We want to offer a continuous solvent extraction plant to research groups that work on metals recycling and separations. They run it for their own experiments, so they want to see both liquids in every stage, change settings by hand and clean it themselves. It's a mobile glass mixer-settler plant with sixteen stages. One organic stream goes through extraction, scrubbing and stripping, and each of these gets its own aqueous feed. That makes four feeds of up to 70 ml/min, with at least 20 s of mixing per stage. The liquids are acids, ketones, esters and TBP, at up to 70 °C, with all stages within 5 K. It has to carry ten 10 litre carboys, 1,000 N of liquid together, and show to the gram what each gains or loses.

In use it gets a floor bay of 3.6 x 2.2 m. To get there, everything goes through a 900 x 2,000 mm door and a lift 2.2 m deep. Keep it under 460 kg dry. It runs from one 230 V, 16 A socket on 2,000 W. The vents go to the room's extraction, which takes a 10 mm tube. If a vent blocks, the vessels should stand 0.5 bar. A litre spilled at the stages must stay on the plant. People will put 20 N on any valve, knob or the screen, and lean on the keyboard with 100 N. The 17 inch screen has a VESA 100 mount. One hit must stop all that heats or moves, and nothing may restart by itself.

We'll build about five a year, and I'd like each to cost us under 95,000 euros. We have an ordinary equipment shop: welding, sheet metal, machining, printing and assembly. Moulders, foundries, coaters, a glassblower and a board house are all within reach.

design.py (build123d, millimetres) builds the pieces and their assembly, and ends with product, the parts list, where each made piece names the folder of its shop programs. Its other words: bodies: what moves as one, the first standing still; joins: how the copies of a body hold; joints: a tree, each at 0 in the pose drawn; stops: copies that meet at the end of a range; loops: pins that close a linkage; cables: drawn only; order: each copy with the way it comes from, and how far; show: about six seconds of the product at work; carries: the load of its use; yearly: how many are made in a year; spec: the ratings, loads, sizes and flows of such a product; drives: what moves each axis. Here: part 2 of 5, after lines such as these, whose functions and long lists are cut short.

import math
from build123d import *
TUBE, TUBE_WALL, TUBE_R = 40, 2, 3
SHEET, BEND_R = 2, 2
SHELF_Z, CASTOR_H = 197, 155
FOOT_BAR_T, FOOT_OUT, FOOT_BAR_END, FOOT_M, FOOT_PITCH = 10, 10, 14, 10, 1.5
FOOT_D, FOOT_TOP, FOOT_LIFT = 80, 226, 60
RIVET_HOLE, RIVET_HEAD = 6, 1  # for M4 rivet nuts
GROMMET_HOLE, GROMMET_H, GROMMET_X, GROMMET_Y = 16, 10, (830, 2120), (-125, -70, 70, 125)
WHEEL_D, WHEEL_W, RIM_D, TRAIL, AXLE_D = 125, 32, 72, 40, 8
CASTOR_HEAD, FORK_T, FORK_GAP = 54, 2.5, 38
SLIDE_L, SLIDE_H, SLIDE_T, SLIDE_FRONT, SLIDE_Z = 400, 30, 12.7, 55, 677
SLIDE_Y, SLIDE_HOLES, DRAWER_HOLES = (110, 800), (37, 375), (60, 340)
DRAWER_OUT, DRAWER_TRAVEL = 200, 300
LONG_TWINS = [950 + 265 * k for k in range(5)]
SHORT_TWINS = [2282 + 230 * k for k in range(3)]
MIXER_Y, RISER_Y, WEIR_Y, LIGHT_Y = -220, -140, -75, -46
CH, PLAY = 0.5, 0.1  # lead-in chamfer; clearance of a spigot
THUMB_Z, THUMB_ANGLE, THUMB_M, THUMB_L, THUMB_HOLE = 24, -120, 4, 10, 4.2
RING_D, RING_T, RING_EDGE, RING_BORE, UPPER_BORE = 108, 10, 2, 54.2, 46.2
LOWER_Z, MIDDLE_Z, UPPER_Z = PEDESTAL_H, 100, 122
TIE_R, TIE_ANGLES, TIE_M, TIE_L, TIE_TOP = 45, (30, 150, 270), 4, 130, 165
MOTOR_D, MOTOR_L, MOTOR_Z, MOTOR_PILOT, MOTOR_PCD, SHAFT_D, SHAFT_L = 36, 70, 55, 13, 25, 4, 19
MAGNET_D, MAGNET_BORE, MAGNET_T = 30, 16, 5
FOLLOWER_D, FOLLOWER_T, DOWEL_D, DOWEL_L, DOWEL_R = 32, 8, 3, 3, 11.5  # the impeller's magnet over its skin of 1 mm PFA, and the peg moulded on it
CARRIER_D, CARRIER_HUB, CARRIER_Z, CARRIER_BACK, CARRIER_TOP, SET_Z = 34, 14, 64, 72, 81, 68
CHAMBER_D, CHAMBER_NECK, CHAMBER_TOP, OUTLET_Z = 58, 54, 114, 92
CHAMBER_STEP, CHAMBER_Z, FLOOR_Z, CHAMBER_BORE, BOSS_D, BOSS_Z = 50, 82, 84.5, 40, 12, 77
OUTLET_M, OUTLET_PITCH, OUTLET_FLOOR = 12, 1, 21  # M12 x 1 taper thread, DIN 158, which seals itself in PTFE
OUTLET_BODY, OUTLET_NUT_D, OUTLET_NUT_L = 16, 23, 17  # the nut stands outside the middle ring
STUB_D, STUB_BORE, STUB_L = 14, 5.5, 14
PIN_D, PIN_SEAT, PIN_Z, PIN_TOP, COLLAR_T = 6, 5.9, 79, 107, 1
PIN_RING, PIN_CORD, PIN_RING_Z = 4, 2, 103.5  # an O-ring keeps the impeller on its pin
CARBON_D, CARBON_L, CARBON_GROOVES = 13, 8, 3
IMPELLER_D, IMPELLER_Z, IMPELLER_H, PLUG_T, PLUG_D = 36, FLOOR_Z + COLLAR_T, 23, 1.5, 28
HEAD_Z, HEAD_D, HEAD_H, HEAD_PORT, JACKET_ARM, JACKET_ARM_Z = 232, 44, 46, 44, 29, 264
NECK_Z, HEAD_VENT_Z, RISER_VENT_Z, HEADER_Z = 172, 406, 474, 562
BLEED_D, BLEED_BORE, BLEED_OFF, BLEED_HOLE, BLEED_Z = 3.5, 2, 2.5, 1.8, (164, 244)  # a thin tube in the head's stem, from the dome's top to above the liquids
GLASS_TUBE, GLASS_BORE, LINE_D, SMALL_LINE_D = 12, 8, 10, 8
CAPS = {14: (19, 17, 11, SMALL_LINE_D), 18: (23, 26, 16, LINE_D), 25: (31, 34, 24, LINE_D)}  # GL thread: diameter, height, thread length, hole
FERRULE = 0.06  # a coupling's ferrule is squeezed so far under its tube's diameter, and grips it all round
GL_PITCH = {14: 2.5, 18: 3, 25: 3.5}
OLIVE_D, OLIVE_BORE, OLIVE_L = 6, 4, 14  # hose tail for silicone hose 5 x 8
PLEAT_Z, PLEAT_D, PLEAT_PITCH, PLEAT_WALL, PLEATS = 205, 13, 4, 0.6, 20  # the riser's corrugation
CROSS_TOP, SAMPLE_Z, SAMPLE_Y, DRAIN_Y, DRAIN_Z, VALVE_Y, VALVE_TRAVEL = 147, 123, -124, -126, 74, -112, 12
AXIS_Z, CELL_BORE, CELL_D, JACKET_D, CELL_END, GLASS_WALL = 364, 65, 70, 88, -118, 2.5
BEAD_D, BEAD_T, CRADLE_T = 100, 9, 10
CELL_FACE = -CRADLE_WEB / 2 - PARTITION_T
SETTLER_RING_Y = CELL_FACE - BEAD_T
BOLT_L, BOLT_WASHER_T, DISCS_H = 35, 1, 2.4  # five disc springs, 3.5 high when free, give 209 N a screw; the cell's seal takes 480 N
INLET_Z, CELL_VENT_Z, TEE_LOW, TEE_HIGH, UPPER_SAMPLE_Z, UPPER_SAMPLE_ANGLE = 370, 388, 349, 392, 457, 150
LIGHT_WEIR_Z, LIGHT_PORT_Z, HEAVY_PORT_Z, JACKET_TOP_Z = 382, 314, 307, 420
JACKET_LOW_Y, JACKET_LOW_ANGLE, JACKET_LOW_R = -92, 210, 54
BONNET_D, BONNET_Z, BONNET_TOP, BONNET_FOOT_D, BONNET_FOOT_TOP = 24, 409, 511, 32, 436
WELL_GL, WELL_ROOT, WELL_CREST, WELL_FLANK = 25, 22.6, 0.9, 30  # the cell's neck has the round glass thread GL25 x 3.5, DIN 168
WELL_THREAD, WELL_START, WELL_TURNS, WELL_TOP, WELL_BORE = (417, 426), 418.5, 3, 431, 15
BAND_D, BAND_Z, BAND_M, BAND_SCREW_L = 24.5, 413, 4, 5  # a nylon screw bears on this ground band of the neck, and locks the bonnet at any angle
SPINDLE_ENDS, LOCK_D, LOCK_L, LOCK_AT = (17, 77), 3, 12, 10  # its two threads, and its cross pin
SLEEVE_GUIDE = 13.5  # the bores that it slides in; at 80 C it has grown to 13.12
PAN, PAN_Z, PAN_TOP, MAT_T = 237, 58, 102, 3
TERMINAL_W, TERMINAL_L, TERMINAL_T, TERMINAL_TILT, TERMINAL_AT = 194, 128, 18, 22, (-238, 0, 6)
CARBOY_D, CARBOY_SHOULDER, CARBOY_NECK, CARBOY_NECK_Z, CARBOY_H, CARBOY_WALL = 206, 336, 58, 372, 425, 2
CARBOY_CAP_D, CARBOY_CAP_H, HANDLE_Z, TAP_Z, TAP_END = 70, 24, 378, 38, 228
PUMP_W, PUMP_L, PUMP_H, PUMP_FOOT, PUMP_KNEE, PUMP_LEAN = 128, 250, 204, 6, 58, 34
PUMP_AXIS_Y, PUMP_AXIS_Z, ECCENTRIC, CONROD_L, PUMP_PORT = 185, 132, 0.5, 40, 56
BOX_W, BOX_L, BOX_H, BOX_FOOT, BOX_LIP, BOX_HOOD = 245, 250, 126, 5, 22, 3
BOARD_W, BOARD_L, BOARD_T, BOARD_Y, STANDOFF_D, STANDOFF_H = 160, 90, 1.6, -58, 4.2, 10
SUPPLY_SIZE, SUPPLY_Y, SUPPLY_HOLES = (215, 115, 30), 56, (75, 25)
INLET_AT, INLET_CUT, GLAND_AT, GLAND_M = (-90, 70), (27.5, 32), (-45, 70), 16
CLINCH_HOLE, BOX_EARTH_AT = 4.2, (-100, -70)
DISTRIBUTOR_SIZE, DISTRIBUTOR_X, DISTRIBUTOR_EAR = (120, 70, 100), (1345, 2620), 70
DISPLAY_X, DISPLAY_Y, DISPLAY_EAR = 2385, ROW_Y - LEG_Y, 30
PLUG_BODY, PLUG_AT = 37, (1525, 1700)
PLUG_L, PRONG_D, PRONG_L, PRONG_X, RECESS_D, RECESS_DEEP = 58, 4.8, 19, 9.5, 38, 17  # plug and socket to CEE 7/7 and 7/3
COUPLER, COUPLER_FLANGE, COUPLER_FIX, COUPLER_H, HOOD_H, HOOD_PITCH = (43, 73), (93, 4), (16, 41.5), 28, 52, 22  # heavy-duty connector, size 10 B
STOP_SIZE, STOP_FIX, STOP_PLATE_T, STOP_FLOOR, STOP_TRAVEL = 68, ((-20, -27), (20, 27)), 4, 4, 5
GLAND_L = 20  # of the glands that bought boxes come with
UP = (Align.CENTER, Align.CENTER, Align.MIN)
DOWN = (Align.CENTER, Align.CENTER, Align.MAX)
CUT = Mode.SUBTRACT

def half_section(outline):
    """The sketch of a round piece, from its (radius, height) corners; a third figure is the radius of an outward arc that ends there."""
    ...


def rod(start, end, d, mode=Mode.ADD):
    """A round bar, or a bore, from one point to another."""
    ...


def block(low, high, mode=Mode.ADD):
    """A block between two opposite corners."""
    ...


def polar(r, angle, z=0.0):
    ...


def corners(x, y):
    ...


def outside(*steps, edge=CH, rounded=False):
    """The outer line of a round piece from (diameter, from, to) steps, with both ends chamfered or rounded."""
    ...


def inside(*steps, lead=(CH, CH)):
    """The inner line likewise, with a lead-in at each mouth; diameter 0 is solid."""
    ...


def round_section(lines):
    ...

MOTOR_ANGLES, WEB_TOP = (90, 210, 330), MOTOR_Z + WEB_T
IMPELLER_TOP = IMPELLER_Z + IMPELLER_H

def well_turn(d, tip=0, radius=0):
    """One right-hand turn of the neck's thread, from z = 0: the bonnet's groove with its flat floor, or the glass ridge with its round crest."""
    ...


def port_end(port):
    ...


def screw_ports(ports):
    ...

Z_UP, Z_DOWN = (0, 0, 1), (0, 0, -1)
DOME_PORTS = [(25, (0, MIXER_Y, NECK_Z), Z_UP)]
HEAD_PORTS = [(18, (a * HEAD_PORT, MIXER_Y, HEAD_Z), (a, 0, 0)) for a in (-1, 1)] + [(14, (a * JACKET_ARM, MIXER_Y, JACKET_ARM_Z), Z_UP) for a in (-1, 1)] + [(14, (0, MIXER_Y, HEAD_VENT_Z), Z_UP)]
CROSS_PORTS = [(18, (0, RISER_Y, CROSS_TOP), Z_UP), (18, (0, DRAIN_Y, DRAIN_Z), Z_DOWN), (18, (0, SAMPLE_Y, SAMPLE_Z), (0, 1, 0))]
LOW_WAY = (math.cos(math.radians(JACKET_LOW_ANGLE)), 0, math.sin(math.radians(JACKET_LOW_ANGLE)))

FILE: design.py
CELL_PORTS = [(18, (0, RISER_Y, TEE_LOW), Z_DOWN), (18, (0, RISER_Y, TEE_HIGH), Z_UP), (18, (0, LIGHT_Y, LIGHT_PORT_Z), Z_DOWN), (25, (0, WEIR_Y, HEAVY_PORT_Z), Z_DOWN),
              (14, (0, LIGHT_Y, JACKET_TOP_Z), Z_UP), (14, (JACKET_LOW_R * LOW_WAY[0], JACKET_LOW_Y, AXIS_Z + JACKET_LOW_R * LOW_WAY[2]), LOW_WAY)]
UPPER_SAMPLE_WAY = polar(1, UPPER_SAMPLE_ANGLE)  # past the overflow, so that a syringe reaches it
VENT_PORTS = [(14, (0, RISER_Y, RISER_VENT_Z), Z_UP), (18, tuple(Vector(0, RISER_Y, UPPER_SAMPLE_Z) + Vector(UPPER_SAMPLE_WAY) * (SAMPLE_Y - RISER_Y)), UPPER_SAMPLE_WAY)]
SOCKET = 0.2  # play of a tube in its glass socket


def make_mixer_dome():
    top, bore = port_end(DOME_PORTS[0]).Z, (LINE_D + SOCKET) / 2
    with BuildPart() as dome:
        with Locations((0, MIXER_Y)):
            add(revolve(half_section([(19.5, CHAMBER_TOP), (CHAMBER_NECK / 2, CHAMBER_TOP), (CHAMBER_NECK / 2, UPPER_Z), (22.5, UPPER_Z), (22.5, 134), (16, 143), (16, 158), (12.5, 165), (12.5, top),
                                      (bore, top), (bore, 166), (13.5, 157), (13.5, 142), (19.5, 133)]), Axis.Z, mode=Mode.PRIVATE))
    return dome.part


def jacket_arm(way, start):
    with BuildLine() as path:
        FilletPolyline((way * start, MIXER_Y, HEAD_Z + 13), (way * JACKET_ARM, MIXER_Y, HEAD_Z + 13), (way * JACKET_ARM, MIXER_Y, JACKET_ARM_Z + 1), radius=7)
    return path.line


def make_inlet_head():
    """Both phases fall into this vented, jacketed bulb; its stem ends over the impeller's eye. The dome's air leaves by a tube of its own inside the stem, so the mixer fills to its neck."""
    at, bleed = lambda z, x=0: (x, MIXER_Y, z), lambda z, y=BLEED_OFF: (0, MIXER_Y + y, z)
    with BuildPart() as head:
        with Locations(at(HEAD_Z)):
            Cylinder(HEAD_D / 2, HEAD_H)
            chamfer(head.edges().filter_by(GeomType.CIRCLE), 5)
            Cylinder(HEAD_D / 2 - 2, HEAD_H - 10, mode=CUT)
            Cylinder(HEAD_D / 2 - 7, HEAD_H - 8)
        rod(at(IMPELLER_TOP + 2), at(HEAD_Z), LINE_D)
        rod(at(HEAD_Z), at(HEAD_VENT_Z), GLASS_TUBE)
        rod(at(HEAD_Z, -HEAD_PORT), at(HEAD_Z, HEAD_PORT), GLASS_TUBE)
        screw_ports(HEAD_PORTS)
        for way in (-1, 1):
            for d, start, mode in ((9, HEAD_D / 2 - 1.2, Mode.ADD), (5, HEAD_D / 2 - 4, CUT)):
                with BuildSketch(Plane(at(HEAD_Z + 13, way * start), z_dir=(way, 0, 0))):
                    Circle(d / 2)
                sweep(path=jacket_arm(way, start), mode=mode)
        for port in HEAD_PORTS[2:4]:
            rod(Vector(port[1]) + Vector(0, 0, 0.5), port_end(port), SMALL_LINE_D + SOCKET, CUT)
        rod(at(HEAD_Z - 15), at(HEAD_Z + 15), HEAD_D - 18, CUT)
        rod(at(IMPELLER_TOP), at(HEAD_Z), 7, CUT)
        rod(at(HEAD_Z), port_end(HEAD_PORTS[4]), SMALL_LINE_D + SOCKET, CUT)
        rod(port_end(HEAD_PORTS[0]), port_end(HEAD_PORTS[1]), GLASS_BORE, CUT)
        rod(bleed(BLEED_Z[0] - 3), bleed(BLEED_Z[1]), BLEED_D)
        rod(bleed(BLEED_Z[0] - 1.5), bleed(BLEED_Z[1]), BLEED_BORE, CUT)
        rod(bleed(BLEED_Z[0]), bleed(BLEED_Z[0], LINE_D), BLEED_HOLE, CUT)
    return head.part


VALVE_SEAT_Y, VALVE_THREAD = RISER_Y + 7, 18
OUTLET_THREAD, OUTLET_NUT_AT = CHAMBER_D / 2 - OUTLET_FLOOR + 1, RING_D / 2 + 1 - OUTLET_FLOOR
OUTLET_L = OUTLET_NUT_AT + OUTLET_NUT_L


def make_drain_cross():
    """Takes the dispersion from the mixer into the riser; the drain valve sits at its lowest point."""
    at = lambda y: (0, y, OUTLET_Z)
    with BuildPart() as cross:
        rod(at(MIXER_Y + OUTLET_FLOOR + OUTLET_L - STUB_L), at(RISER_Y), STUB_D)
        rod(at(RISER_Y - 7), at(VALVE_Y), 15)
        rod(at(VALVE_Y), at(VALVE_Y + VALVE_THREAD), 16)
        rod(at(RISER_Y), CROSS_PORTS[0][1], GLASS_TUBE + 1)
        rod(at(DRAIN_Y), CROSS_PORTS[1][1], LINE_D)
        rod((0, RISER_Y, SAMPLE_Z), CROSS_PORTS[2][1], LINE_D)
        screw_ports(CROSS_PORTS)
        rod(at(MIXER_Y), at(VALVE_SEAT_Y), STUB_BORE, CUT)
        rod(at(VALVE_SEAT_Y), at(VALVE_Y + VALVE_THREAD), GLASS_BORE, CUT)
        rod(at(RISER_Y), CROSS_PORTS[0][1], 5, CUT)
        rod((0, RISER_Y, OUTLET_Z + 12), CROSS_PORTS[0][1], GLASS_BORE, CUT)
        rod(CROSS_PORTS[0][1], port_end(CROSS_PORTS[0]), LINE_D + SOCKET, CUT)
        rod(at(DRAIN_Y), port_end(CROSS_PORTS[1]), 5, CUT)
        rod((0, RISER_Y, SAMPLE_Z), port_end(CROSS_PORTS[2]), 6, CUT)
    return cross.part


def make_drain_plug():
    at = lambda y: (0, y, OUTLET_Z)
    with BuildPart() as plug:
        rod(at(VALVE_Y), at(VALVE_Y + 36), 23)
        chamfer(plug.edges().filter_by(GeomType.CIRCLE), 1.5)
        rod(at(VALVE_Y), at(VALVE_Y + VALVE_THREAD + 2), 16, CUT)
        rod(at(VALVE_SEAT_Y), at(VALVE_Y + VALVE_THREAD + 4), GLASS_BORE - PLAY)
    return plug.part


def make_riser():
    """A corrugated hose with plain cuffs: at about 8 N/mm it takes up what heat or a lean on the table moves between mixer and settler."""
    pleats = [((PLEAT_D if k % 2 else LINE_D) / 2, PLEAT_Z + k * PLEAT_PITCH / 2) for k in range(2 * PLEATS + 1)]
    top = port_end(CELL_PORTS[0]).Z
    outer = [(LINE_D / 2, CROSS_TOP), *pleats, (LINE_D / 2, top)]
    inner = [(GLASS_BORE / 2, CROSS_TOP), (GLASS_BORE / 2, PLEAT_Z), *((r - PLEAT_WALL, z) for r, z in pleats[1:-1]), (GLASS_BORE / 2, pleats[-1][1]), (GLASS_BORE / 2, top)]
    with BuildPart() as riser:
        with Locations((0, RISER_Y)):
            add(revolve(round_section((outer, inner)), Axis.Z, mode=Mode.PRIVATE))
    return riser.part


def make_vent_riser():
    with BuildPart() as vent:
        rod((0, RISER_Y, TEE_HIGH + 2), VENT_PORTS[0][1], LINE_D)
        rod((0, RISER_Y, UPPER_SAMPLE_Z), VENT_PORTS[1][1], 8)
        screw_ports(VENT_PORTS)
        rod((0, RISER_Y, TEE_HIGH), (0, RISER_Y, RISER_VENT_Z + 2), 7, CUT)
        rod((0, RISER_Y, RISER_VENT_Z + 2), port_end(VENT_PORTS[0]), SMALL_LINE_D + SOCKET, CUT)
        rod((0, RISER_Y, UPPER_SAMPLE_Z), port_end(VENT_PORTS[1]), 5, CUT)
    return vent.part


def make_settler_cell():
    """A jacketed cell, open at its flange: inlet tee and weir at the far end, a shroud round the overflow, a standpipe for the light phase."""
    axis, well, light = lambda y: (0, y, AXIS_Z), lambda z: (0, WEIR_Y, z), lambda z: (0, LIGHT_Y, z)
    face, floor, roof = CELL_FACE, AXIS_Z - CELL_BORE / 2, AXIS_Z + CELL_BORE / 2
    jacket_r, ridge = (JACKET_D + CELL_D) / 4 - 1, well_turn(WELL_GL, radius=WELL_CREST)
    with BuildPart() as cell:
        rod(axis(face), axis(CELL_END), JACKET_D)
        fillet(cell.edges().sort_by(Axis.Y)[0], 10)
        rod(axis(face), axis(SETTLER_RING_Y), BEAD_D)
        rod(axis(SETTLER_RING_Y - 8), axis(CELL_END + 11), JACKET_D - 2 * GLASS_WALL, CUT)
        rod(axis(face), axis(CELL_END + 5), CELL_D)
        rod(axis(face), axis(CELL_END + 3), CELL_BORE, CUT)
        block((-CELL_D / 2 + 1, CELL_END + 15, AXIS_Z - 6), (CELL_D / 2 - 1, CELL_END + 17, AXIS_Z + 8))  # the inlet weir breaks the jet
        rod((0, CELL_END + 2, INLET_Z), (0, RISER_Y, INLET_Z), GLASS_TUBE)
        rod((0, CELL_END + 2, CELL_VENT_Z), (0, RISER_Y, CELL_VENT_Z), 7)
        rod(CELL_PORTS[0][1], CELL_PORTS[1][1], 15)
        rod(light(LIGHT_PORT_Z), light(LIGHT_WEIR_Z), GLASS_TUBE)
        rod(well(HEAVY_PORT_Z), well(floor - 1), 18)
        rod(well(floor + 9), well(BONNET_Z), 22)
        rod(well(BONNET_Z), well(WELL_THREAD[0] - 0.5), BAND_D)
        rod(well(BONNET_Z), well(WELL_TOP), WELL_ROOT)
        for k in range(WELL_TURNS):
            with Locations(well(WELL_START + k * GL_PITCH[WELL_GL])):
                add(ridge)
        rod(light(AXIS_Z + JACKET_D / 2 - 1), light(JACKET_TOP_Z), GLASS_TUBE)
        rod(Vector(axis(JACKET_LOW_Y)) + Vector(LOW_WAY) * (JACKET_D / 2 - 1), CELL_PORTS[5][1], GLASS_TUBE)
        screw_ports(CELL_PORTS)
        rod((0, CELL_END + 4, INLET_Z), (0, RISER_Y, INLET_Z), GLASS_BORE, CUT)
        rod((0, CELL_END + 4, CELL_VENT_Z), (0, RISER_Y, CELL_VENT_Z), 4, CUT)  # lets the air over the liquids out into the vent riser
        rod(port_end(CELL_PORTS[0]), port_end(CELL_PORTS[1]), LINE_D + SOCKET, CUT)
        rod(port_end(CELL_PORTS[2]), light(LIGHT_WEIR_Z), GLASS_BORE, CUT)
        rod(port_end(CELL_PORTS[3]), well(floor), SLEEVE_GUIDE, CUT)  # a length of precision-bore tube; its flared mouth is flush with the floor, and drains the cell
        with Locations(well(floor)):
            Cone(SLEEVE_GUIDE / 2, SLEEVE_GUIDE / 2 + 1.6, 3, mode=CUT)
        rod(well(floor + 8), well(roof), 18, CUT)
        rod(well(roof - 1), well(WELL_TOP), WELL_BORE, CUT)
        rod(well(roof - 6), (0, WEIR_Y - 14, roof - 6), 4, CUT)  # vents the shroud
        rod(light(AXIS_Z + jacket_r), port_end(CELL_PORTS[4]), SMALL_LINE_D + SOCKET, CUT)
        rod(Vector(axis(JACKET_LOW_Y)) + Vector(LOW_WAY) * jacket_r, port_end(CELL_PORTS[5]), SMALL_LINE_D + SOCKET, CUT)
    return cell.part


HEADER_D, HEADER_END, TEE_D, TEE_L = LINE_D, 26, 13, 24
UNION_D, UNION_GRIP, UNION_STOP, UNION_BORE = 16, 12, 7, 7  # a union's nut, the tube in it, and from the tube's end to its middle


def vent_line(twins):
    """One row's vent line, about the middle of its stages, with a welded tee and a leg into each head and each riser."""
    places = [x - sum(twins) / len(twins) for x in twins]
    with BuildPart() as line:
        for x in places:
            rod((x - TEE_L / 2, MIXER_Y, HEADER_Z), (x + TEE_L / 2, MIXER_Y, HEADER_Z), TEE_D)
        for header, wall, mode in ((HEADER_D, 0, Mode.ADD), (GLASS_BORE, 3, CUT)):
            rod((places[0] - HEADER_END, MIXER_Y, HEADER_Z), (places[-1] + HEADER_END, MIXER_Y, HEADER_Z), header, mode)
            for x in places:
                rod((x, MIXER_Y, HEAD_VENT_Z + 3), (x, MIXER_Y, HEADER_Z), SMALL_LINE_D - wall, mode)
                rod((x, MIXER_Y, HEADER_Z), (x, RISER_Y + 6 - wall, HEADER_Z), HEADER_D - 0.5 - wall, mode)
                rod((x, RISER_Y, RISER_VENT_Z + 3), (x, RISER_Y, HEADER_Z), SMALL_LINE_D - wall, mode)
    return line.part


def tube_union(ways):
    """A compression fitting with an arm each way from its middle; body, ferrules and nuts are drawn in one"""
    with BuildPart() as union:
        Box(TEE_D, TEE_D, TEE_D)
        for way in map(Vector, ways):
            stop, end = way * UNION_STOP, way * (UNION_STOP + UNION_GRIP)
            rod(stop + way, end, UNION_D)
            rod(way, end, TEE_D - 1)
            rod(stop, end, HEADER_D - FERRULE, CUT)
            rod(way, stop, UNION_BORE, CUT)
        Box(UNION_BORE + 1, UNION_BORE + 1, UNION_BORE + 1, mode=CUT)
    return union.part


def make_vent_union():
    return tube_union([(-1, 0, 0), (1, 0, 0)])


def make_vent_elbow():
    return tube_union([(-1, 0, 0), (0, 1, 0)])


def make_long_vent_line():
    return vent_line(LONG_TWINS)


def make_short_vent_line():
    return vent_line(SHORT_TWINS)


def make_vent_plug():
    with BuildPart() as plug:
        Cylinder(HEADER_D / 2, 5, align=UP)
        Cylinder((GLASS_BORE + FERRULE) / 2, 10, align=DOWN)
        chamfer(plug.edges().sort_by(Axis.Z)[0], CH)
    return plug.part


def flutes(d, height, count):
    """The grooves of a finger grip."""
    with BuildPart() as grooves:
        with PolarLocations(d / 2, count):
            Box(1.2, 1.6, height, align=UP)
    return grooves.part


def screw_cap(size, tube=None, blind=False):
    """A GL screw coupling; its sealing ferrule is drawn as part of it"""
    d, height, thread, usual = CAPS[size]
    hole = (tube or usual) - FERRULE
    with BuildPart() as cap:
        revolve(half_section([(size / 2, 0), (d / 2, 0), (d / 2, height - 2), (d / 2 - 2, height), (hole / 2, height)]
                             + ([(hole / 2, height - 3), (0, height - 3), (0, thread)] if blind else [(hole / 2, thread)]) + [(size / 2, thread)]), Axis.Z)
        add(flutes(d, height, size), mode=CUT)
    return cap.part


def make_small_cap():
    return screw_cap(14)


def make_medium_cap():
    return screw_cap(18)


def make_large_cap():
    return screw_cap(25)


def make_medium_reducing_cap():
    return screw_cap(18, SMALL_LINE_D)


def make_large_reducing_cap():
    return screw_cap(25, SMALL_LINE_D)


def make_septum_cap():
    return screw_cap(18, blind=True)


def olive(z):
    """The outer line of a hose tail that stands on that height, from its root to its tip."""
    r = OLIVE_D / 2
    return [(r, z), (r, z + OLIVE_L - 8), (r + 0.6, z + OLIVE_L - 8), (r - 0.4, z + OLIVE_L)]


def make_hose_cap():
    """A GL14 cap with its gasket and barbed tail, drawn in one; the hose is pushed over the tail and clipped, and is drawn from its tip"""
    d, height, thread, _ = CAPS[14]
    with BuildPart() as cap:
        revolve(half_section([(7, 0), (d / 2, 0), (d / 2, height - 2), (d / 2 - 2, height), *olive(height), (OLIVE_BORE / 2, height + OLIVE_L), (OLIVE_BORE / 2, thread), (7, thread)]), Axis.Z)
        add(flutes(d, height, 14), mode=CUT)
    return cap.part


def make_outlet_nut():
    """Body, ferrule and fluted nut are drawn in one, and the taper thread plain"""
    with BuildPart() as nut:
        revolve(round_section((outside((OUTLET_M, 0, OUTLET_THREAD), (OUTLET_BODY, OUTLET_THREAD, OUTLET_NUT_AT), (OUTLET_NUT_D, OUTLET_NUT_AT, OUTLET_L)),
                               inside((STUB_BORE, 0, OUTLET_L - STUB_L), (STUB_D - FERRULE, OUTLET_L - STUB_L, OUTLET_L), lead=(0, CH)))), Axis.Z)
        add(Pos(0, 0, OUTLET_NUT_AT) * flutes(OUTLET_NUT_D, OUTLET_NUT_L, 12), mode=CUT)
    return nut.part


# Bought parts of the mixer drive

def make_mixer_motor():
    with BuildPart() as motor:
        rod((0, 0, MOTOR_Z - MOTOR_L), (0, 0, MOTOR_Z), MOTOR_D)
        rod((0, 0, MOTOR_Z), (0, 0, MOTOR_Z + 2), MOTOR_PILOT)
        rod((0, 0, MOTOR_Z - 50), (0, 0, MOTOR_Z + 2), SHAFT_D + PLAY, CUT)
        rod((0, 0, MOTOR_Z - 42), (0, 0, MOTOR_Z - 9), 16.2, CUT)
        for angle in MOTOR_ANGLES:
            rod(polar(MOTOR_PCD / 2, angle, MOTOR_Z - 5), polar(MOTOR_PCD / 2, angle, MOTOR_Z), 3, CUT)
    return motor.part


SHAFT_FLAT = 1.5


def make_mixer_rotor():
    with BuildPart() as rotor:
        rod((0, 0, MOTOR_Z - 49), (0, 0, MOTOR_Z + SHAFT_L), SHAFT_D - 0.02)
        rod((0, 0, MOTOR_Z - 41.9), (0, 0, MOTOR_Z - 9.1), 15.6)
        block((-SHAFT_D, SHAFT_FLAT, CARRIER_Z), (SHAFT_D, SHAFT_D, MOTOR_Z + SHAFT_L), CUT)
    return rotor.part


def washer(d, bore, thick):
    with BuildPart() as disc:
        Cylinder(d / 2, thick, align=UP)
        Cylinder(bore / 2, thick, align=UP, mode=CUT)
    return disc.part


def make_drive_magnet():
    return washer(MAGNET_D, MAGNET_BORE, MAGNET_T)


def make_impeller_magnet():
    """Moulded shut in PFA without a joint, so that no liquid reaches the neodymium; core and skin are drawn in one"""
    with BuildPart() as magnet:
        add(washer(FOLLOWER_D, MAGNET_BORE, FOLLOWER_T))
        rod((DOWEL_R, 0, FOLLOWER_T), (DOWEL_R, 0, FOLLOWER_T + DOWEL_L), DOWEL_D - PLAY)
    return magnet.part


def make_carbon_bearing():
    """Runs on the pin and on its collar, which the magnets press it onto with 18 N: 0.24 MPa at 0.7 m/s. The grooves lead liquid into that face."""
    with BuildPart() as bearing:
        add(washer(CARBON_D, PIN_D + PLAY, CARBON_L))
        with PolarLocations(CARBON_D / 4, CARBON_GROOVES):
            Box(CARBON_D / 2 + 1, 1, 1, align=UP, mode=CUT)
    return bearing.part


def make_bearing_pin():
    """The collar is the thrust face. With the ring picked out of its groove, the impeller lifts off for cleaning."""
    groove = (PIN_RING_Z - PIN_CORD / 2 - PLAY, PIN_RING_Z + PIN_CORD / 2 + PLAY)
    with BuildPart() as pin:
        revolve(round_section((outside((PIN_D, PIN_Z + CH, FLOOR_Z), (BOSS_D, FLOOR_Z, IMPELLER_Z), (PIN_D, IMPELLER_Z, groove[0]), (PIN_RING + 0.2, *groove), (PIN_D, groove[1], PIN_TOP)),
                               inside((0, PIN_Z + CH, PIN_TOP)))), Axis.Z)
        with Locations(*[(way * PIN_D / 2, 0, PIN_Z + 3) for way in (-1, 1)]):  # the chamber's PTFE flows into these notches, and keeps the pin from turning or lifting
            Box(1, PIN_D, 1.5, mode=CUT)
    return pin.part


def o_ring(bore, cord):
    with BuildPart() as seal:
        Torus((bore + cord) / 2, cord / 2)
    return seal.part


def make_thumb_screw():
    with BuildPart() as screw:
        Cylinder(THUMB_M / 2, THUMB_L, align=DOWN)
        Cylinder(8 / 2, 6, align=UP)
        rod((0, 0, 6), (0, 0, 9.5), 16)
    return screw.part


# Standard fasteners

def screw(m, length, head, height, key, crown=0.0):
    with BuildPart() as piece:
        revolve(half_section([(0, -length), (m / 2, -length), (m / 2, 0), (head / 2, 0), (head / 2, height - crown - 0.2), (head / 2 - 0.2 - 1.5 * crown, height), (0, height)]), Axis.Z)
        with BuildSketch(Plane.XY.offset(height)):
            RegularPolygon(key / 2, 6, major_radius=False)
        extrude(amount=-height / 2, mode=CUT)
    return piece.part


def cap_screw(m, length):
    return screw(m, length, {3: 5.5, 4: 7, 5: 8.5, 6: 10, 8: 13}[m], m, {3: 2.5, 4: 3, 5: 4, 6: 5, 8: 6}[m])

def button_screw(m, length):
    return screw(m, length, 1.9 * m, 0.55 * m, {3: 2, 4: 2.5}[m], 0.3 * m)


def hex_bolt(m, length, across, height):
    with BuildPart() as piece:
        Cylinder(m / 2, length, align=DOWN)
        chamfer(piece.edges().sort_by(Axis.Z)[0], 0.12 * m)
        with BuildSketch():
            RegularPolygon(across / 2, 6, major_radius=False)
        extrude(amount=height)
    return piece.part


def countersunk_screw(m, length):
    with BuildPart() as piece:
        revolve(half_section([(0, -length), (m / 2, -length), (m / 2, -0.62 * m), (1.12 * m, 0), (0, 0)]), Axis.Z)
        with BuildSketch():
            RegularPolygon(0.3 * m, 6, major_radius=False)
        extrude(amount=-0.4 * m, mode=CUT)
    return piece.part


def set_screw(m, length):
    with BuildPart() as piece:
        Cylinder(m / 2, length, align=DOWN)
        chamfer(piece.edges().sort_by(Axis.Z)[0], 0.12 * m)
        with BuildSketch():
            RegularPolygon(m / 4, 6, major_radius=False)
        extrude(amount=-0.5 * m, mode=CUT)
    return piece.part


def threaded_rod(m, length):
    with BuildPart() as piece:
        Cylinder(m / 2, length, align=DOWN)
    return piece.part


def make_flange_discs():
    """Five disc springs, stacked alternately and pressed to 209 N, drawn as one plain ring"""
    return washer(10, 5.2, DISCS_H)


def make_lock_pin():
    """Its slot is left out"""
    return washer(LOCK_D, 1.8, LOCK_L)


def make_rivet_nut():
    """As set, but without the fold behind the wall"""
    with BuildPart() as nut:
        revolve(half_section([(2, -8.7), (RIVET_HOLE / 2, -8.7), (RIVET_HOLE / 2, 0), (4.5, 0), (4.5, RIVET_HEAD), (2.35, RIVET_HEAD), (2.35, -4.2), (2, -4.2)]), Axis.Z)
    return nut.part


def make_clinch_nut():
    with BuildPart() as nut:
        revolve(half_section([(1.5, -0.9), (CLINCH_HOLE / 2, -0.9), (CLINCH_HOLE / 2, 0), (3.15, 0), (3.15, 1.5), (1.5, 1.5)]), Axis.Z)
    return nut.part


def hex_nut(m, flats, height):
    with BuildPart() as nut:
        with BuildSketch():
            RegularPolygon(flats / 2, 6, major_radius=False)
            Circle(m / 2, mode=CUT)
        extrude(amount=height)
    return nut.part


def make_wing_nut():
    with BuildPart() as nut:
        Cone(4, 3.2, 5.2, align=UP)
        with BuildSketch(Plane.XZ):
            Polygon((-3, 1.9), (3, 1.9), (10, 7), (10, 9.2), (6.8, 10.4), (2.6, 5), (-2.6, 5), (-6.8, 10.4), (-10, 9.2), (-10, 7), align=None)
        extrude(amount=0.8, both=True)
        Cylinder(TIE_M / 2, 30, mode=CUT)
    return nut.part


def make_grommet():
    """Its sleeve closes on the hose, higher than the top's rim."""
    r, hose = GROMMET_HOLE / 2, SMALL_LINE_D / 2
    with BuildPart() as grommet:
        revolve(half_section([(6, -SHEET - 2), (r, -SHEET - 2), (r + 1, -SHEET), (r, -SHEET), (r, 0), (r + 2, 0), (r + 2, 2), (hose + 1.5, GROMMET_H), (hose, GROMMET_H), (hose, GROMMET_H - 2), (6, 2)]), Axis.Z)
    return grommet.part


# Castors and feet: the origin is on the floor, under the swivel axis or the spindle

def make_leg_insert():
    """The ribs that grip the tube are left out"""
    inner = TUBE - 2 * TUBE_WALL
    with BuildPart() as insert:
        with BuildSketch(Plane.XY.offset(CASTOR_H)):
            RectangleRounded(inner, inner, 2)
            Circle(12 / 2, mode=CUT)
        extrude(amount=30)
    return insert.part


FORK_TOP = CASTOR_H - 7


def make_castor_head():
    """The swivel's ball races are left out"""
    with BuildPart() as head:
        revolve(half_section([(0, FORK_TOP - 18.2), (10, FORK_TOP - 18.2), (10, FORK_TOP - 16.2), (6, FORK_TOP - 16.2), (6, FORK_TOP + 0.1), (CASTOR_HEAD / 2, FORK_TOP + 0.1), (CASTOR_HEAD / 2 - 1, CASTOR_H - 3),
                              (CASTOR_HEAD / 2 - 5, CASTOR_H), (6, CASTOR_H), (6, CASTOR_H + 25), (0, CASTOR_H + 25)]), Axis.Z)
    return head.part


def castor_fork(brake):
    axle = lambda y: (TRAIL, y, WHEEL_D / 2)
    with BuildPart() as fork:
        rod((0, 0, FORK_TOP - 16), (0, 0, FORK_TOP), CASTOR_HEAD - 1)
        fillet(fork.edges().filter_by(GeomType.CIRCLE).sort_by(Axis.Z)[-1], 3)
        for way in (-1, 1):
            with BuildSketch(Plane.XZ.offset(way * (FORK_GAP + FORK_T) / 2)):
                with BuildLine():
                    Polyline((TRAIL + 11, 60), (TRAIL + 9, 134), (-15, 134))
                    ThreePointArc((-15, 134), (-2, 90), (TRAIL - 8, 54))
                    ThreePointArc((TRAIL - 8, 54), (TRAIL + 3, 52), (TRAIL + 11, 60))
                make_face()
            extrude(amount=FORK_T / 2, both=True)
            with BuildSketch(Plane(axle(way * FORK_GAP / 2), z_dir=(0, way, 0))):  # the axle's head and nut
                RegularPolygon(13 / 2, 6, major_radius=False)
            extrude(amount=7)
        block((10.5, -FORK_GAP / 2 - FORK_T, 133), (TRAIL + 9, FORK_GAP / 2 + FORK_T, 136))
        if brake:  # the pedal, released, and drawn in one with the fork
            with BuildSketch(Plane.XZ):
                Polygon((TRAIL, 135), (TRAIL + 20, 129), (90, 116), (114, 118), (114, 122), (88, 134), (60, 142), (TRAIL - 10, 142), align=None)
            extrude(amount=FORK_GAP / 2, both=True)
            rod((66, -FORK_GAP / 2 - 1.5, 131), (66, FORK_GAP / 2 + 1.5, 131), 7)  # its rivet
        rod(axle(-FORK_GAP / 2), axle(FORK_GAP / 2), AXLE_D)
        rod((0, 0, FORK_TOP - 16), (0, 0, FORK_TOP), 12.2, CUT)
    return fork.part


def make_castor_fork():
    return castor_fork(brake=False)


def make_brake_fork():
    return castor_fork(brake=True)


def make_castor_tyre():
    with BuildPart() as tyre:
        Cylinder(WHEEL_D / 2, WHEEL_W)
        fillet(tyre.edges().filter_by(GeomType.CIRCLE), 8)
        Cylinder(RIM_D / 2, WHEEL_W, mode=CUT)
    return tyre.part


def make_castor_rim():
    half = [(AXLE_D / 2 + PLAY, FORK_GAP / 2 - 0.2), (11, FORK_GAP / 2 - 0.2), (14, 5), (RIM_D / 2 - 9, 5), (RIM_D / 2 - 3, WHEEL_W / 2), (RIM_D / 2, WHEEL_W / 2)]
    with BuildPart() as rim:
        revolve(half_section(half + [(r, -z) for r, z in reversed(half)]), Axis.Z)
    return rim.part


def make_levelling_foot():
    with BuildPart() as foot:
        revolve(half_section([(0, 0), (FOOT_D / 2 - 2, 0), (FOOT_D / 2 - 2, 4), (FOOT_D / 2, 4), (FOOT_D / 2, 10), (FOOT_D / 2 - 4, 14), (24, 19), (12, 21), (FOOT_M / 2, 22), (FOOT_M / 2, FOOT_TOP - 1), (FOOT_M / 2 - 1, FOOT_TOP), (0, FOOT_TOP)]), Axis.Z)
        with BuildSketch(Plane.XY.offset(20)):
            RegularPolygon(17 / 2, 6, major_radius=False)
        extrude(amount=16)
    return foot.part


# Drawer slide: the origin is at the front end of each rail, on the back of the cabinet rail; the rails run to +x

LUG_X, LUG_L = 300, 6


def slide_rail(height, web, lip, length):
    with BuildPart() as rail:
        with Locations((0, min(web, lip), 0)):
            Box(length, abs(lip - web), height, align=(Align.MIN, Align.MIN, Align.CENTER))
        with Locations((0, min(web, lip) + math.copysign(1.5, lip - web), 0)):
            Box(length, abs(lip - web), height - 3, align=(Align.MIN, Align.MIN, Align.CENTER), mode=CUT)
    return rail.part


def make_cabinet_rail():
    """The balls and their cages are left out"""
    with BuildPart() as rail:
        add(slide_rail(SLIDE_H, 0, SLIDE_T - 2, SLIDE_L))
        for way in (-1, 1):  # the edges turn in over the middle rail
            block((0, SLIDE_T - 3, way * (SLIDE_H / 2 - 2) - 1), (SLIDE_L, SLIDE_T - 2, way * (SLIDE_H / 2 - 2) + 1))
        for x in SLIDE_HOLES:
            rod((x, 0, 0), (x, 3.5, 0), 7)
            rod((x, 0, 0), (x, 3.5, 0), 4, CUT)
    return rail.part


def make_middle_rail():
    with BuildPart() as rail:
        add(slide_rail(SLIDE_H - 3.2, 3.6, SLIDE_T - 3.1, SLIDE_L))
        block((LUG_X - DRAWER_TRAVEL / 2, 0, -2.5), (LUG_X + LUG_L, SLIDE_T, 2.5), CUT)  # the ends of this slot stop the drawer rail
    return rail.part


def make_drawer_rail():
    with BuildPart() as rail:
        add(slide_rail(SLIDE_H - 6.4, SLIDE_T, 5.2, SLIDE_L))
        block((LUG_X, 3.8, -2), (LUG_X + LUG_L, SLIDE_T, 2))
        block((22, SLIDE_T - 1.5, -7), (42, SLIDE_T, 7), CUT)  # a window near its front end
        for x in DRAWER_HOLES:
            rod((x, SLIDE_T, 0), (x, SLIDE_T - 3.5, 0), 7)
            rod((x, SLIDE_T, 0), (x, SLIDE_T - 3.5, 0), 4, CUT)
    return rail.part


def make_rail_cap():
    """Plugs the front end of the drawer rail."""
    with BuildPart() as cap:
        block((-9, 0, -SLIDE_H / 2), (-0.5, SLIDE_T, SLIDE_H / 2))
        fillet(cap.edges().filter_by(Axis.Y).group_by(Axis.X)[0], 6)
        block((-0.5, 5.5, 4.7 - SLIDE_H / 2), (12, SLIDE_T - 1.5, SLIDE_H / 2 - 4.7))
    return cap.part


# Balance: the origin is under the middle of the pan, the terminal looks to -x

TERMINAL_PLANE = Plane(TERMINAL_AT, x_dir=(math.cos(math.radians(TERMINAL_TILT)), 0, math.sin(math.radians(TERMINAL_TILT))), z_dir=(-math.sin(math.radians(TERMINAL_TILT)), 0, math.cos(math.radians(TERMINAL_TILT))))
BALANCE_BACK, SCREEN_SIZE, SCREEN_X = 168, (62, 104), 78


def make_balance():
    with BuildPart() as balance:
        block((-PAN / 2, -PAN / 2, 7), (BALANCE_BACK, PAN / 2, PAN_Z - 5))
        fillet(balance.edges().filter_by(Axis.Z), 8)
        chamfer(balance.edges().group_by(Axis.Z)[-1], 3)
        with Locations(*[(0, way * PAN / 2, 22) for way in (-1, 1)]):  # the seam between base and cover
            Box(2 * BALANCE_BACK, 2, 1.5, mode=CUT)
        block((-60, -60, PAN_Z - 5), (60, 60, PAN_TOP - 2))  # the load cell's carrier
        for x, y in corners(120, 98):
            rod((x + 22, y, 0), (x + 22, y, 7), 22)
        with BuildSketch(Plane.XZ):  # the terminal's bracket
            seat = [TERMINAL_PLANE.from_local_coords((x, 0, 0)) for x in (20, TERMINAL_L - 14)]
            Polygon((seat[0].X, seat[0].Z), (seat[0].X + 6, 7), (-PAN / 2 + 4, 7), (-PAN / 2 + 4, 44), (seat[1].X, seat[1].Z), align=None)
        extrude(amount=TERMINAL_W / 2 - 10, both=True)
    return balance.part


def make_balance_pan():
    with BuildPart() as pan:
        block((-PAN / 2, -PAN / 2, PAN_Z), (PAN / 2, PAN / 2, PAN_TOP))
        fillet(pan.edges().filter_by(Axis.Z), 3)
        block((2 - PAN / 2, 2 - PAN / 2, PAN_Z), (PAN / 2 - 2, PAN / 2 - 2, PAN_TOP - 2), CUT)
    return pan.part


def make_pan_mat():
    with BuildPart() as mat:
        block((1 - PAN / 2, 1 - PAN / 2, PAN_TOP), (PAN / 2 - 1, PAN / 2 - 1, PAN_TOP + MAT_T))
        with Locations((0, 0, PAN_TOP + MAT_T)):
            with GridLocations(1, 14, 1, 16):
                Box(PAN, 4, 1, align=DOWN, mode=CUT)
    return mat.part


def make_balance_terminal():
    with BuildPart() as terminal:
        with BuildSketch(TERMINAL_PLANE):
            with BuildLine():
                Polyline((10, TERMINAL_W / 2), (TERMINAL_L - 8, TERMINAL_W / 2), (TERMINAL_L - 8, -TERMINAL_W / 2), (10, -TERMINAL_W / 2))
                ThreePointArc((10, -TERMINAL_W / 2), (-6, 0), (10, TERMINAL_W / 2))
            make_face()
        extrude(amount=TERMINAL_T)
        chamfer(terminal.faces().sort_by(Axis((0, 0, 0), TERMINAL_PLANE.z_dir))[-1].edges(), 3)
        with Locations(TERMINAL_PLANE):
            with Locations((SCREEN_X, 0, TERMINAL_T)):
                Box(*SCREEN_SIZE, 1.5, align=DOWN, mode=CUT)
            with Locations((24, 0, TERMINAL_T)):
                Box(24, SCREEN_SIZE[1], 1.5, align=DOWN, mode=CUT)
    return terminal.part


def make_balance_screen():
    with BuildPart() as screen:
        with Locations(TERMINAL_PLANE):
            with Locations((SCREEN_X, 0, TERMINAL_T - 1.5)):
                Box(*SCREEN_SIZE, 1, align=UP)
    return screen.part


def make_balance_keypad():
    with BuildPart() as keypad:
        with Locations(TERMINAL_PLANE):
            with Locations((24, 0, TERMINAL_T - 1.5)):
                Box(24, SCREEN_SIZE[1], 1, align=UP)
    return keypad.part


# Carboy: the origin is the middle of its bottom

def carboy_section(wall):
    r, neck = CARBOY_D / 2 - wall, CARBOY_NECK / 2 - wall
    with BuildSketch(Plane.XZ) as section:
        with BuildLine():
            FilletPolyline((0, wall), (r, wall), (r, CARBOY_SHOULDER - wall), (neck, CARBOY_NECK_Z - wall), (neck, CARBOY_H - 3), radius=16 - wall)
            Polyline((neck, CARBOY_H - 3), (0, CARBOY_H - 3), (0, wall))
        make_face()
    return section.sketch


HANDLE_Y, HANDLE_WIRE, HANDLE_EYE, HANDLE_REACH, HANDLE_DROP = CARBOY_NECK / 2 + 4, 4, 11, 138, 22


def make_carboy():
    with BuildPart() as carboy:
        revolve(carboy_section(0), Axis.Z)
        rod((0, -HANDLE_Y - 4, HANDLE_Z + 8), (0, HANDLE_Y + 4, HANDLE_Z + 8), 2 * HANDLE_EYE - HANDLE_WIRE - 0.2)  # lugs for the handle
        rod((0, 0, TAP_Z), (CARBOY_D / 2 + 8, 0, TAP_Z), 26)
        revolve(carboy_section(CARBOY_WALL), Axis.Z, mode=CUT)
        rod((0, 0, TAP_Z), (CARBOY_D, 0, TAP_Z), 12, CUT)
    return carboy.part


def make_carboy_cap():
    with BuildPart() as cap:
        rod((0, 0, CARBOY_H - CARBOY_CAP_H), (0, 0, CARBOY_H), CARBOY_CAP_D)
        fillet(cap.edges().sort_by(Axis.Z)[-1], 5)
        rod((0, 0, CARBOY_H - CARBOY_CAP_H), (0, 0, CARBOY_H - 3), CARBOY_NECK, CUT)
        rod((0, 0, CARBOY_H - 3), (0, 0, CARBOY_H), 2, CUT)  # vent
        add(Pos(0, 0, CARBOY_H - CARBOY_CAP_H) * flutes(CARBOY_CAP_D, CARBOY_CAP_H - 6, 24), mode=CUT)
    return cap.part


def make_carboy_handle():
    """A wire bail, folded down on the shoulder."""
    z = HANDLE_Z + 8
    with BuildPart() as handle:
        with BuildLine() as bail:
            FilletPolyline((-HANDLE_EYE, -HANDLE_Y, z), (-HANDLE_REACH, -HANDLE_Y, z - HANDLE_DROP - 14), (-HANDLE_REACH, HANDLE_Y, z - HANDLE_DROP - 14), (-HANDLE_EYE, HANDLE_Y, z), radius=8)
        with BuildSketch(Plane(bail.line @ 0, z_dir=bail.line % 0)):
            Circle(HANDLE_WIRE / 2 - 0.1)
        sweep()
        with Locations(*[Location((0, y, z), (90, 0, 0)) for y in (-HANDLE_Y, HANDLE_Y)]):
            Torus(HANDLE_EYE, HANDLE_WIRE / 2)
    return handle.part


def make_carboy_tap():
    """Drawn open, and in one piece with its knob and with the nut and ferrule that grip the hose"""
    at, root = lambda x, z=0: (x, 0, TAP_Z + z), CARBOY_D / 2 + 8
    with BuildPart() as tap:
        rod(at(root), at(root + 20), 36)
        rod(at(root), at(TAP_END - 24), 28)
        rod(at(root), at(TAP_END), 18)
        rod(at(TAP_END - 20), at(TAP_END), 23)
        add(Plane(at(TAP_END - 20), z_dir=(1, 0, 0)) * flutes(23, 20, 12), mode=CUT)
        rod(at(root + 42), at(root + 42, 36), 24)
        rod(at(root + 42, 36), at(root + 42, 52), 32)
        rod(at(root), at(TAP_END), SMALL_LINE_D - FERRULE, CUT)
    return tap.part


# Metering pump: the origin is on the shelf, under the middle of its front; the head is at the rear

PUMP_FACE = Plane((0, 0, PUMP_KNEE), x_dir=(1, 0, 0), z_dir=(0, PUMP_KNEE - PUMP_H, PUMP_LEAN))
PUMP_PORTS = [(0, PUMP_L + 44, PUMP_AXIS_Z + way * PUMP_PORT) for way in (-1, 1)]  # in, out
PUMP_KEYS = [(x, 70) for x in (-32, 0, 32)] + [(x, 36) for x in (-36, -12, 12, 36)] + [(36, 10)]
PUMP_WINDOW, BEZEL = (76, 32), 5
PUMP_SOCKETS = [(x, -9, 28) for x in (-6, 34)]  # the bus goes in and out
WRIST_Y = PUMP_AXIS_Y - ECCENTRIC + CONROD_L


def pump_side(inset=0.0, front=0.0, back=0.0):
    with BuildSketch(Plane.YZ) as side:
        lean = PUMP_LEAN * (1 - inset / (PUMP_H - PUMP_KNEE))
        Polygon((front, PUMP_FOOT + inset), (PUMP_L - back, PUMP_FOOT + inset), (PUMP_L - back, PUMP_H - inset), (lean + front, PUMP_H - inset), (front, PUMP_KNEE), align=None)
    return side.sketch


def make_pump_case():
    with BuildPart() as case:
        extrude(pump_side(), amount=PUMP_W / 2, both=True)
        extrude(pump_side(1.5, 1.5, 3), amount=PUMP_W / 2 - 1.5, both=True, mode=CUT)
        for x, y in corners(PUMP_W / 2 - 16, PUMP_L / 2 - 22):
            rod((x, PUMP_L / 2 + y, 0), (x, PUMP_L / 2 + y, PUMP_FOOT), 16)
        block((-12, PUMP_AXIS_Y - 32, PUMP_FOOT), (-9, PUMP_L - 1, PUMP_AXIS_Z + 32))  # the motor's wall
        rod((-13, PUMP_AXIS_Y, PUMP_AXIS_Z), (-8, PUMP_AXIS_Y, PUMP_AXIS_Z), 12, CUT)
        rod((0, PUMP_L - 13, PUMP_AXIS_Z), (0, PUMP_L - 1, PUMP_AXIS_Z), 16)
        rod((0, PUMP_L - 13, PUMP_AXIS_Z), (0, PUMP_L, PUMP_AXIS_Z), 8 + PLAY, CUT)
        with Locations(Plane((-PUMP_W / 2, 122, 166), z_dir=(1, 0, 0))):  # fan grille
            for r, count in ((8, 6), (17, 12)):
                with PolarLocations(r, count):
                    Box(5, 5, 4, mode=CUT)
            with Locations(*corners(20, 20)):  # the fan's screws
                Cylinder(3, 1.5, align=DOWN)
        for x, z in corners(PUMP_W / 2, 63):  # the cover's screws
            rod((x, PUMP_L - 10, 101 + z), (x + math.copysign(1.5, x), PUMP_L - 10, 101 + z), 6)
        for x, y, z in PUMP_SOCKETS:
            rod((x, -3, z), (x, 0, z), 22)
            rod((x, y, z), (x, 0, z), 16)
    return case.part


def make_pump_bezel():
    with BuildPart() as bezel:
        extrude(pump_side(-1.5, -2, 0), amount=PUMP_W / 2 + 1.5, both=True)
        extrude(pump_side(-3, BEZEL, -1), amount=PUMP_W, both=True, mode=CUT)
        extrude(pump_side(), amount=PUMP_W / 2, both=True, mode=CUT)
        extrude(pump_side(BEZEL - 2, -5, 10), amount=PUMP_W / 2 - BEZEL + 2, both=True, mode=CUT)
    return bezel.part


def make_pump_rear_bezel():
    with BuildPart() as bezel:
        block((-PUMP_W / 2 - 1.5, PUMP_L - BEZEL, PUMP_FOOT - 1.5), (PUMP_W / 2 + 1.5, PUMP_L, PUMP_H + 1.5))
        block((-PUMP_W / 2, PUMP_L - BEZEL, PUMP_FOOT), (PUMP_W / 2, PUMP_L, PUMP_H), CUT)
    return bezel.part


def make_pump_keypad():
    with BuildPart() as keypad:
        with BuildSketch(PUMP_FACE):
            Polygon((-50, 22), (22, 22), (22, 0), (50, 0), (50, 138), (-50, 138), align=None)
            with Locations((0, 112)):
                Rectangle(*PUMP_WINDOW, mode=CUT)
        extrude(amount=1)
        with BuildSketch(PUMP_FACE):
            with Locations(*PUMP_KEYS):
                Rectangle(12, 14)
        extrude(amount=3)
    return keypad.part


def make_pump_display():
    with BuildPart() as display:
        with BuildSketch(PUMP_FACE):
            with Locations((0, 112)):
                Rectangle(*PUMP_WINDOW)
        extrude(amount=1.5)
    return display.part


def make_pump_switch():
    with BuildPart() as switch:
        block((-52, -4, 16), (-34, 0, 38))
    return switch.part


def make_pump_handle():
    with BuildPart() as handle:
        with BuildSketch(Plane.YZ):
            Polygon((56, PUMP_H), (80, PUMP_H), (100, PUMP_H + 7), (176, PUMP_H + 7), (196, PUMP_H), (220, PUMP_H), (220, PUMP_H + 7), (196, PUMP_H + 7), (176, PUMP_H + 12), (100, PUMP_H + 12), (80, PUMP_H + 7), (56, PUMP_H + 7), align=None)
        extrude(amount=12, both=True)
        for y in (54, 196):  # the shoes that hold the strap's ends
            block((-14, y, PUMP_H), (14, y + 26, PUMP_H + 10))
    return handle.part


def make_pump_motor():
    at = lambda x: (x, PUMP_AXIS_Y, PUMP_AXIS_Z)
    with BuildPart() as motor:
        block((-53, PUMP_AXIS_Y - 28, PUMP_AXIS_Z - 28), (-12, PUMP_AXIS_Y + 28, PUMP_AXIS_Z + 28))
        chamfer(motor.edges().filter_by(Axis.X), 5)
        rod(at(-50), at(-12), 8 + PLAY, CUT)
        rod(at(-44), at(-20), 28.4, CUT)
    return motor.part


def make_pump_eccentric():
    at = lambda x, y=0: (x, PUMP_AXIS_Y + y, PUMP_AXIS_Z)
    with BuildPart() as eccentric:
        rod(at(-49), at(-6), 8)
        rod(at(-43.9), at(-20.1), 28)
        rod(at(-6, -ECCENTRIC), at(6, -ECCENTRIC), 16)
        for x in (-6, 4.1):
            rod(at(x, -ECCENTRIC), at(x + 1.9, -ECCENTRIC), 19)
    return eccentric.part


def make_pump_rod():
    with BuildPart() as conrod:
        with BuildSketch(Plane.YZ):
            for y, d in ((PUMP_AXIS_Y - ECCENTRIC, 28), (WRIST_Y, 10)):
                with Locations((y, PUMP_AXIS_Z)):
                    Circle(d / 2)
            with Locations((WRIST_Y - CONROD_L / 2, PUMP_AXIS_Z)):
                Rectangle(CONROD_L, 8)
            for y, d in ((PUMP_AXIS_Y - ECCENTRIC, 16), (WRIST_Y, 4)):
                with Locations((y, PUMP_AXIS_Z)):
                    Circle((d + PLAY) / 2, mode=CUT)
        extrude(amount=4, both=True)
    return conrod.part


def make_pump_plunger():
    at = lambda y, x=0: (x, y, PUMP_AXIS_Z)
    with BuildPart() as plunger:
        block((-7, WRIST_Y - 4, PUMP_AXIS_Z - 4.5), (7, WRIST_Y + 9, PUMP_AXIS_Z + 4.5))
        block((-4.1, WRIST_Y - 4, PUMP_AXIS_Z - 5), (4.1, WRIST_Y + 6, PUMP_AXIS_Z + 5), CUT)
        rod(at(WRIST_Y, -5), at(WRIST_Y, 5), 4)
        rod(at(WRIST_Y + 8), at(PUMP_L + 0.1), 8)
        rod(at(PUMP_L + 0.1), at(PUMP_L + 2), 20)
    return plunger.part


def make_pump_diaphragm():
    """Its soft web follows the plunger"""
    with BuildPart() as diaphragm:
        rod((0, PUMP_L, PUMP_AXIS_Z), (0, PUMP_L + 4.5, PUMP_AXIS_Z), 44)
        rod((0, PUMP_L, PUMP_AXIS_Z), (0, PUMP_L + 2, PUMP_AXIS_Z), 34, CUT)
    return diaphragm.part


VALVE_BALLS = [(0, PUMP_L + 18, PUMP_AXIS_Z + z) for z in (-32, 32)]


def make_pump_head():
    at = lambda y, z=0: (0, PUMP_L + y, PUMP_AXIS_Z + z)
    with BuildPart() as head:
        block((-27, PUMP_L, PUMP_AXIS_Z - PUMP_PORT - 14), (27, PUMP_L + 30, PUMP_AXIS_Z + PUMP_PORT + 14))
        chamfer(head.edges().filter_by(Axis.Y), 6)
        for port in PUMP_PORTS:
            rod((0, PUMP_L + 30, port[2]), port_end((18, port, (0, 1, 0))), 18)
            rod((0, PUMP_L + 15, port[2]), port_end((18, port, (0, 1, 0))), 5, CUT)
        rod(at(0), at(4.5), 44, CUT)
        rod(at(4.5), at(6), 32, CUT)
        rod(at(5), at(20), 6, CUT)
        rod(at(18, -PUMP_PORT), at(18, PUMP_PORT), 4, CUT)
        for x, y, z in VALVE_BALLS:  # each ball lies on its seat and lifts with the flow
            rod((x, y, z - math.sqrt(3 ** 2 - 2 ** 2)), (x, y, z + 2.7), 7, CUT)
            rod((x, y + 2.5, z), (x, y + 2.5, z + 8), 2.5, CUT)
    return head.part


def make_valve_ball():
    with BuildPart() as ball:
        Sphere(3)
    return ball.part


# Parts of the controllers; a panel part has its panel's face on z = 0

def panel_part(bezel, height, body, depth):
    with BuildPart() as part:
        Box(*bezel, height, align=UP)
        Box(*body, depth, align=DOWN)
        with Locations((0, 0, -SHEET)):  # its catches
            Box(body[0] + 1.2, body[1] / 2, 2, align=DOWN)
    return part.part


def make_mains_switch():
    """Drawn in one piece with its rocker"""
    with BuildPart() as switch:
        add(panel_part((21, 15), 2, (19, 12.8), 17))
        block((-8, -5, 2), (8, 5, 5))
    return switch.part


def make_serial_socket():
    with BuildPart() as socket:
        add(panel_part((31, 12.5), 1, (19.2, 10.2), 10))
        block((-16, -7.5, 1), (16, 7.5, 36))  # the plug on it, drawn in one with it
    return socket.part


def make_mains_inlet():
    with BuildPart() as inlet:
        add(panel_part((31, 36), 3, (27.3, 31.8), 24))
        block((-11, -8, -12), (11, 8, 3), CUT)
        block((-11, 10, 3), (11, 16, 4))  # the fuse's drawer
    return inlet.part


def make_cable_gland():
    with BuildPart() as gland:
        add(hex_nut(10.2, 19, 23))
        rod((0, 0, -8), (0, 0, 0), GLAND_M)
        rod((0, 0, -8), (0, 0, 0), 10.2, CUT)
    return gland.part


def make_power_supply():
    length, width, height = SUPPLY_SIZE
    with BuildPart() as supply:
        Box(length, width, height, align=UP)
        block((length / 2 - 17, -width / 2 + 2, 16), (length / 2, width / 2, height), CUT)  # the terminals' step
        for x, y in corners(*SUPPLY_HOLES):
            rod((x, y, 0), (x, y, 5), 4, CUT)
    return supply.part


def make_standoff():
    return washer(STANDOFF_D, 3, STANDOFF_H + SHEET)


def make_rubber_foot():
    with BuildPart() as foot:
        Cone(8.4, 10, BOX_FOOT, align=DOWN)
    return foot.part


# Other devices

DISTRIBUTOR_SOCKETS = [[(20 * k, -DISTRIBUTOR_SIZE[1] / 2, z) for k in range(-2, 3)] for z in (-50, -25)]  # lower row, upper row


def make_distributor():
    """Hangs under a rear rail; the origin is the middle of its top."""
    with BuildPart() as box:
        Box(*DISTRIBUTOR_SIZE, align=DOWN)
        fillet(box.edges().filter_by(Axis.Z), 12)
        Box(2 * DISTRIBUTOR_EAR + 16, 20, 3, align=DOWN)
        with Locations((-DISTRIBUTOR_EAR, 0), (DISTRIBUTOR_EAR, 0)):
            Hole(4.5 / 2)
        for x, y, z in DISTRIBUTOR_SOCKETS[0] + DISTRIBUTOR_SOCKETS[1]:
            rod((x, y, z), (x, y - GLAND_L / 2, z), 10)
        rod((0, 0, -DISTRIBUTOR_SIZE[2]), (0, 0, -DISTRIBUTOR_SIZE[2] - GLAND_L), 20)
    return box.part


DISPLAY_FACE = Plane((0, 22, -62), x_dir=(1, 0, 0), z_dir=(0, -math.cos(math.radians(22)), math.sin(math.radians(22))))


def make_display_unit():
    with BuildPart() as unit:
        with Locations(DISPLAY_FACE):
            Box(130, 88, 52, align=DOWN)
            fillet(unit.edges(), 4)
            with Locations((-14, 8)):
                Box(68, 38, 1, align=DOWN, mode=CUT)
            with Locations(*corners(56, 35)):  # the lid's screws
                Cylinder(2.5, 1.5, align=DOWN, mode=CUT)
            with Locations((44, 14), (44, 26)):  # keys
                Cylinder(3.5, 2, align=UP)
        block((-DISPLAY_EAR - 10, -10, -2), (DISPLAY_EAR + 10, 60, 0))
        block((-DISPLAY_EAR + 8, 57, -40), (DISPLAY_EAR - 8, 60, 0))
        with Locations((-DISPLAY_EAR, 0), (DISPLAY_EAR, 0)):
            Hole(4.5 / 2, 3)
    return unit.part


def make_display_window():
    with BuildPart() as window:
        with Locations(DISPLAY_FACE):
            with Locations((-14, 8, -1)):
                Box(68, 38, 2, align=UP)
    return window.part


def make_display_knob():
    with BuildPart() as knob:
        with Locations(DISPLAY_FACE):
            with Locations((42, -16)):
                Cylinder(9, 16, align=UP)
    return knob.part


STOP_GLAND = (0, -STOP_SIZE / 2 - GLAND_L, 13.5)


def make_stop_station():
    """z points away from the leg that it is screwed to."""
    with BuildPart() as station:
        Box(STOP_SIZE, STOP_SIZE, 53, align=UP)
        fillet(station.edges().filter_by(Axis.Z), 6)
        rod((0, 0, 53), (0, 0, 64), 29.5)
        rod((0, -STOP_SIZE / 2, STOP_GLAND[2]), STOP_GLAND, 24)
        rod((0, 0, 45 - STOP_TRAVEL), (0, 0, 48), 22, CUT)
        rod((0, 0, 48), (0, 0, 64), 16.2, CUT)
        for x, y in STOP_FIX:
            rod((x, y, 0), (x, y, STOP_FLOOR), 4.5, CUT)
            rod((x, y, STOP_FLOOR), (x, y, 53), 9, CUT)
    return station.part


def make_stop_button():
    with BuildPart() as button:
        revolve(half_section([(0, 45), (10.5, 45), (10.5, 48), (8, 48), (8, 73), (20, 73), (20, 84), (12, 91), (0, 92)]), Axis.Z)
    return button.part


def make_mains_plug():
    """CEE 7/7; the cord enters at the origin, the pins point to +z."""
    with BuildPart() as plug:
        revolve(half_section([(0, 0), (7, 0), (9, 22), (PLUG_BODY / 2, 36), (PLUG_BODY / 2, PLUG_L), (0, PLUG_L)]), Axis.Z)
        for x in (-PRONG_X, PRONG_X):
            rod((x, 0, PLUG_L), (x, 0, PLUG_L + PRONG_L), PRONG_D)
    return plug.part


def mains_socket(floor):
    """Cuts a socket CEE 7/3; the plug goes in along that plane's z, as far as the plane. The contacts that grip its pins are drawn as tight holes"""
    with Locations(floor):
        Cylinder(RECESS_D / 2, RECESS_DEEP, align=DOWN, mode=CUT)
        with Locations((-PRONG_X, 0), (PRONG_X, 0)):
            Cylinder((PRONG_D - FERRULE) / 2, PRONG_L + 1, align=UP, mode=CUT)


HOOD_GLANDS = [(0, k * HOOD_PITCH, COUPLER_H + HOOD_H) for k in (-1, 0, 1)]


def make_table_socket():
    """Its flange stands on z = 0. The contacts are left out, and the locking lever is drawn shut and in one with it"""
    (width, length), (flange, thick) = COUPLER, COUPLER_FLANGE
    with BuildPart() as socket:
        Box(width, flange, thick, align=UP)
        Box(width, length, COUPLER_H, align=UP)
        for way in (-1, 1):  # the lever's cheeks reach over the hood's pegs
            with Locations((way * (width / 2 + 1), 0, 12)):
                Box(2, 24, COUPLER_H + 2, align=UP)
        rod((-width, 0, COUPLER_H + 8), (width, 0, COUPLER_H + 8), 6, CUT)
        with Locations((0, 0, COUPLER_H)):
            Box(width - 10, length - 10, 16, align=DOWN, mode=CUT)
        with Locations(*corners(*COUPLER_FIX)):
            Cylinder(4.5 / 2, thick, align=UP, mode=CUT)
    return socket.part


def make_table_plug():
    """The hood with its insert, as it sits in the socket; the table's leads leave it through three glands."""
    width, length = COUPLER
    with BuildPart() as plug:
        with Locations((0, 0, COUPLER_H)):
            Box(width, length, HOOD_H, align=UP)
            chamfer(plug.edges().group_by(Axis.Z)[-1], 4)
            Box(width - 10.4, length - 10.4, 15, align=DOWN)
        rod((-width / 2 - 3, 0, COUPLER_H + 8), (width / 2 + 3, 0, COUPLER_H + 8), 6)
        for x, y, z in HOOD_GLANDS:
            rod((x, y, z), (x, y, z + GLAND_L), 18)
    return plug.part
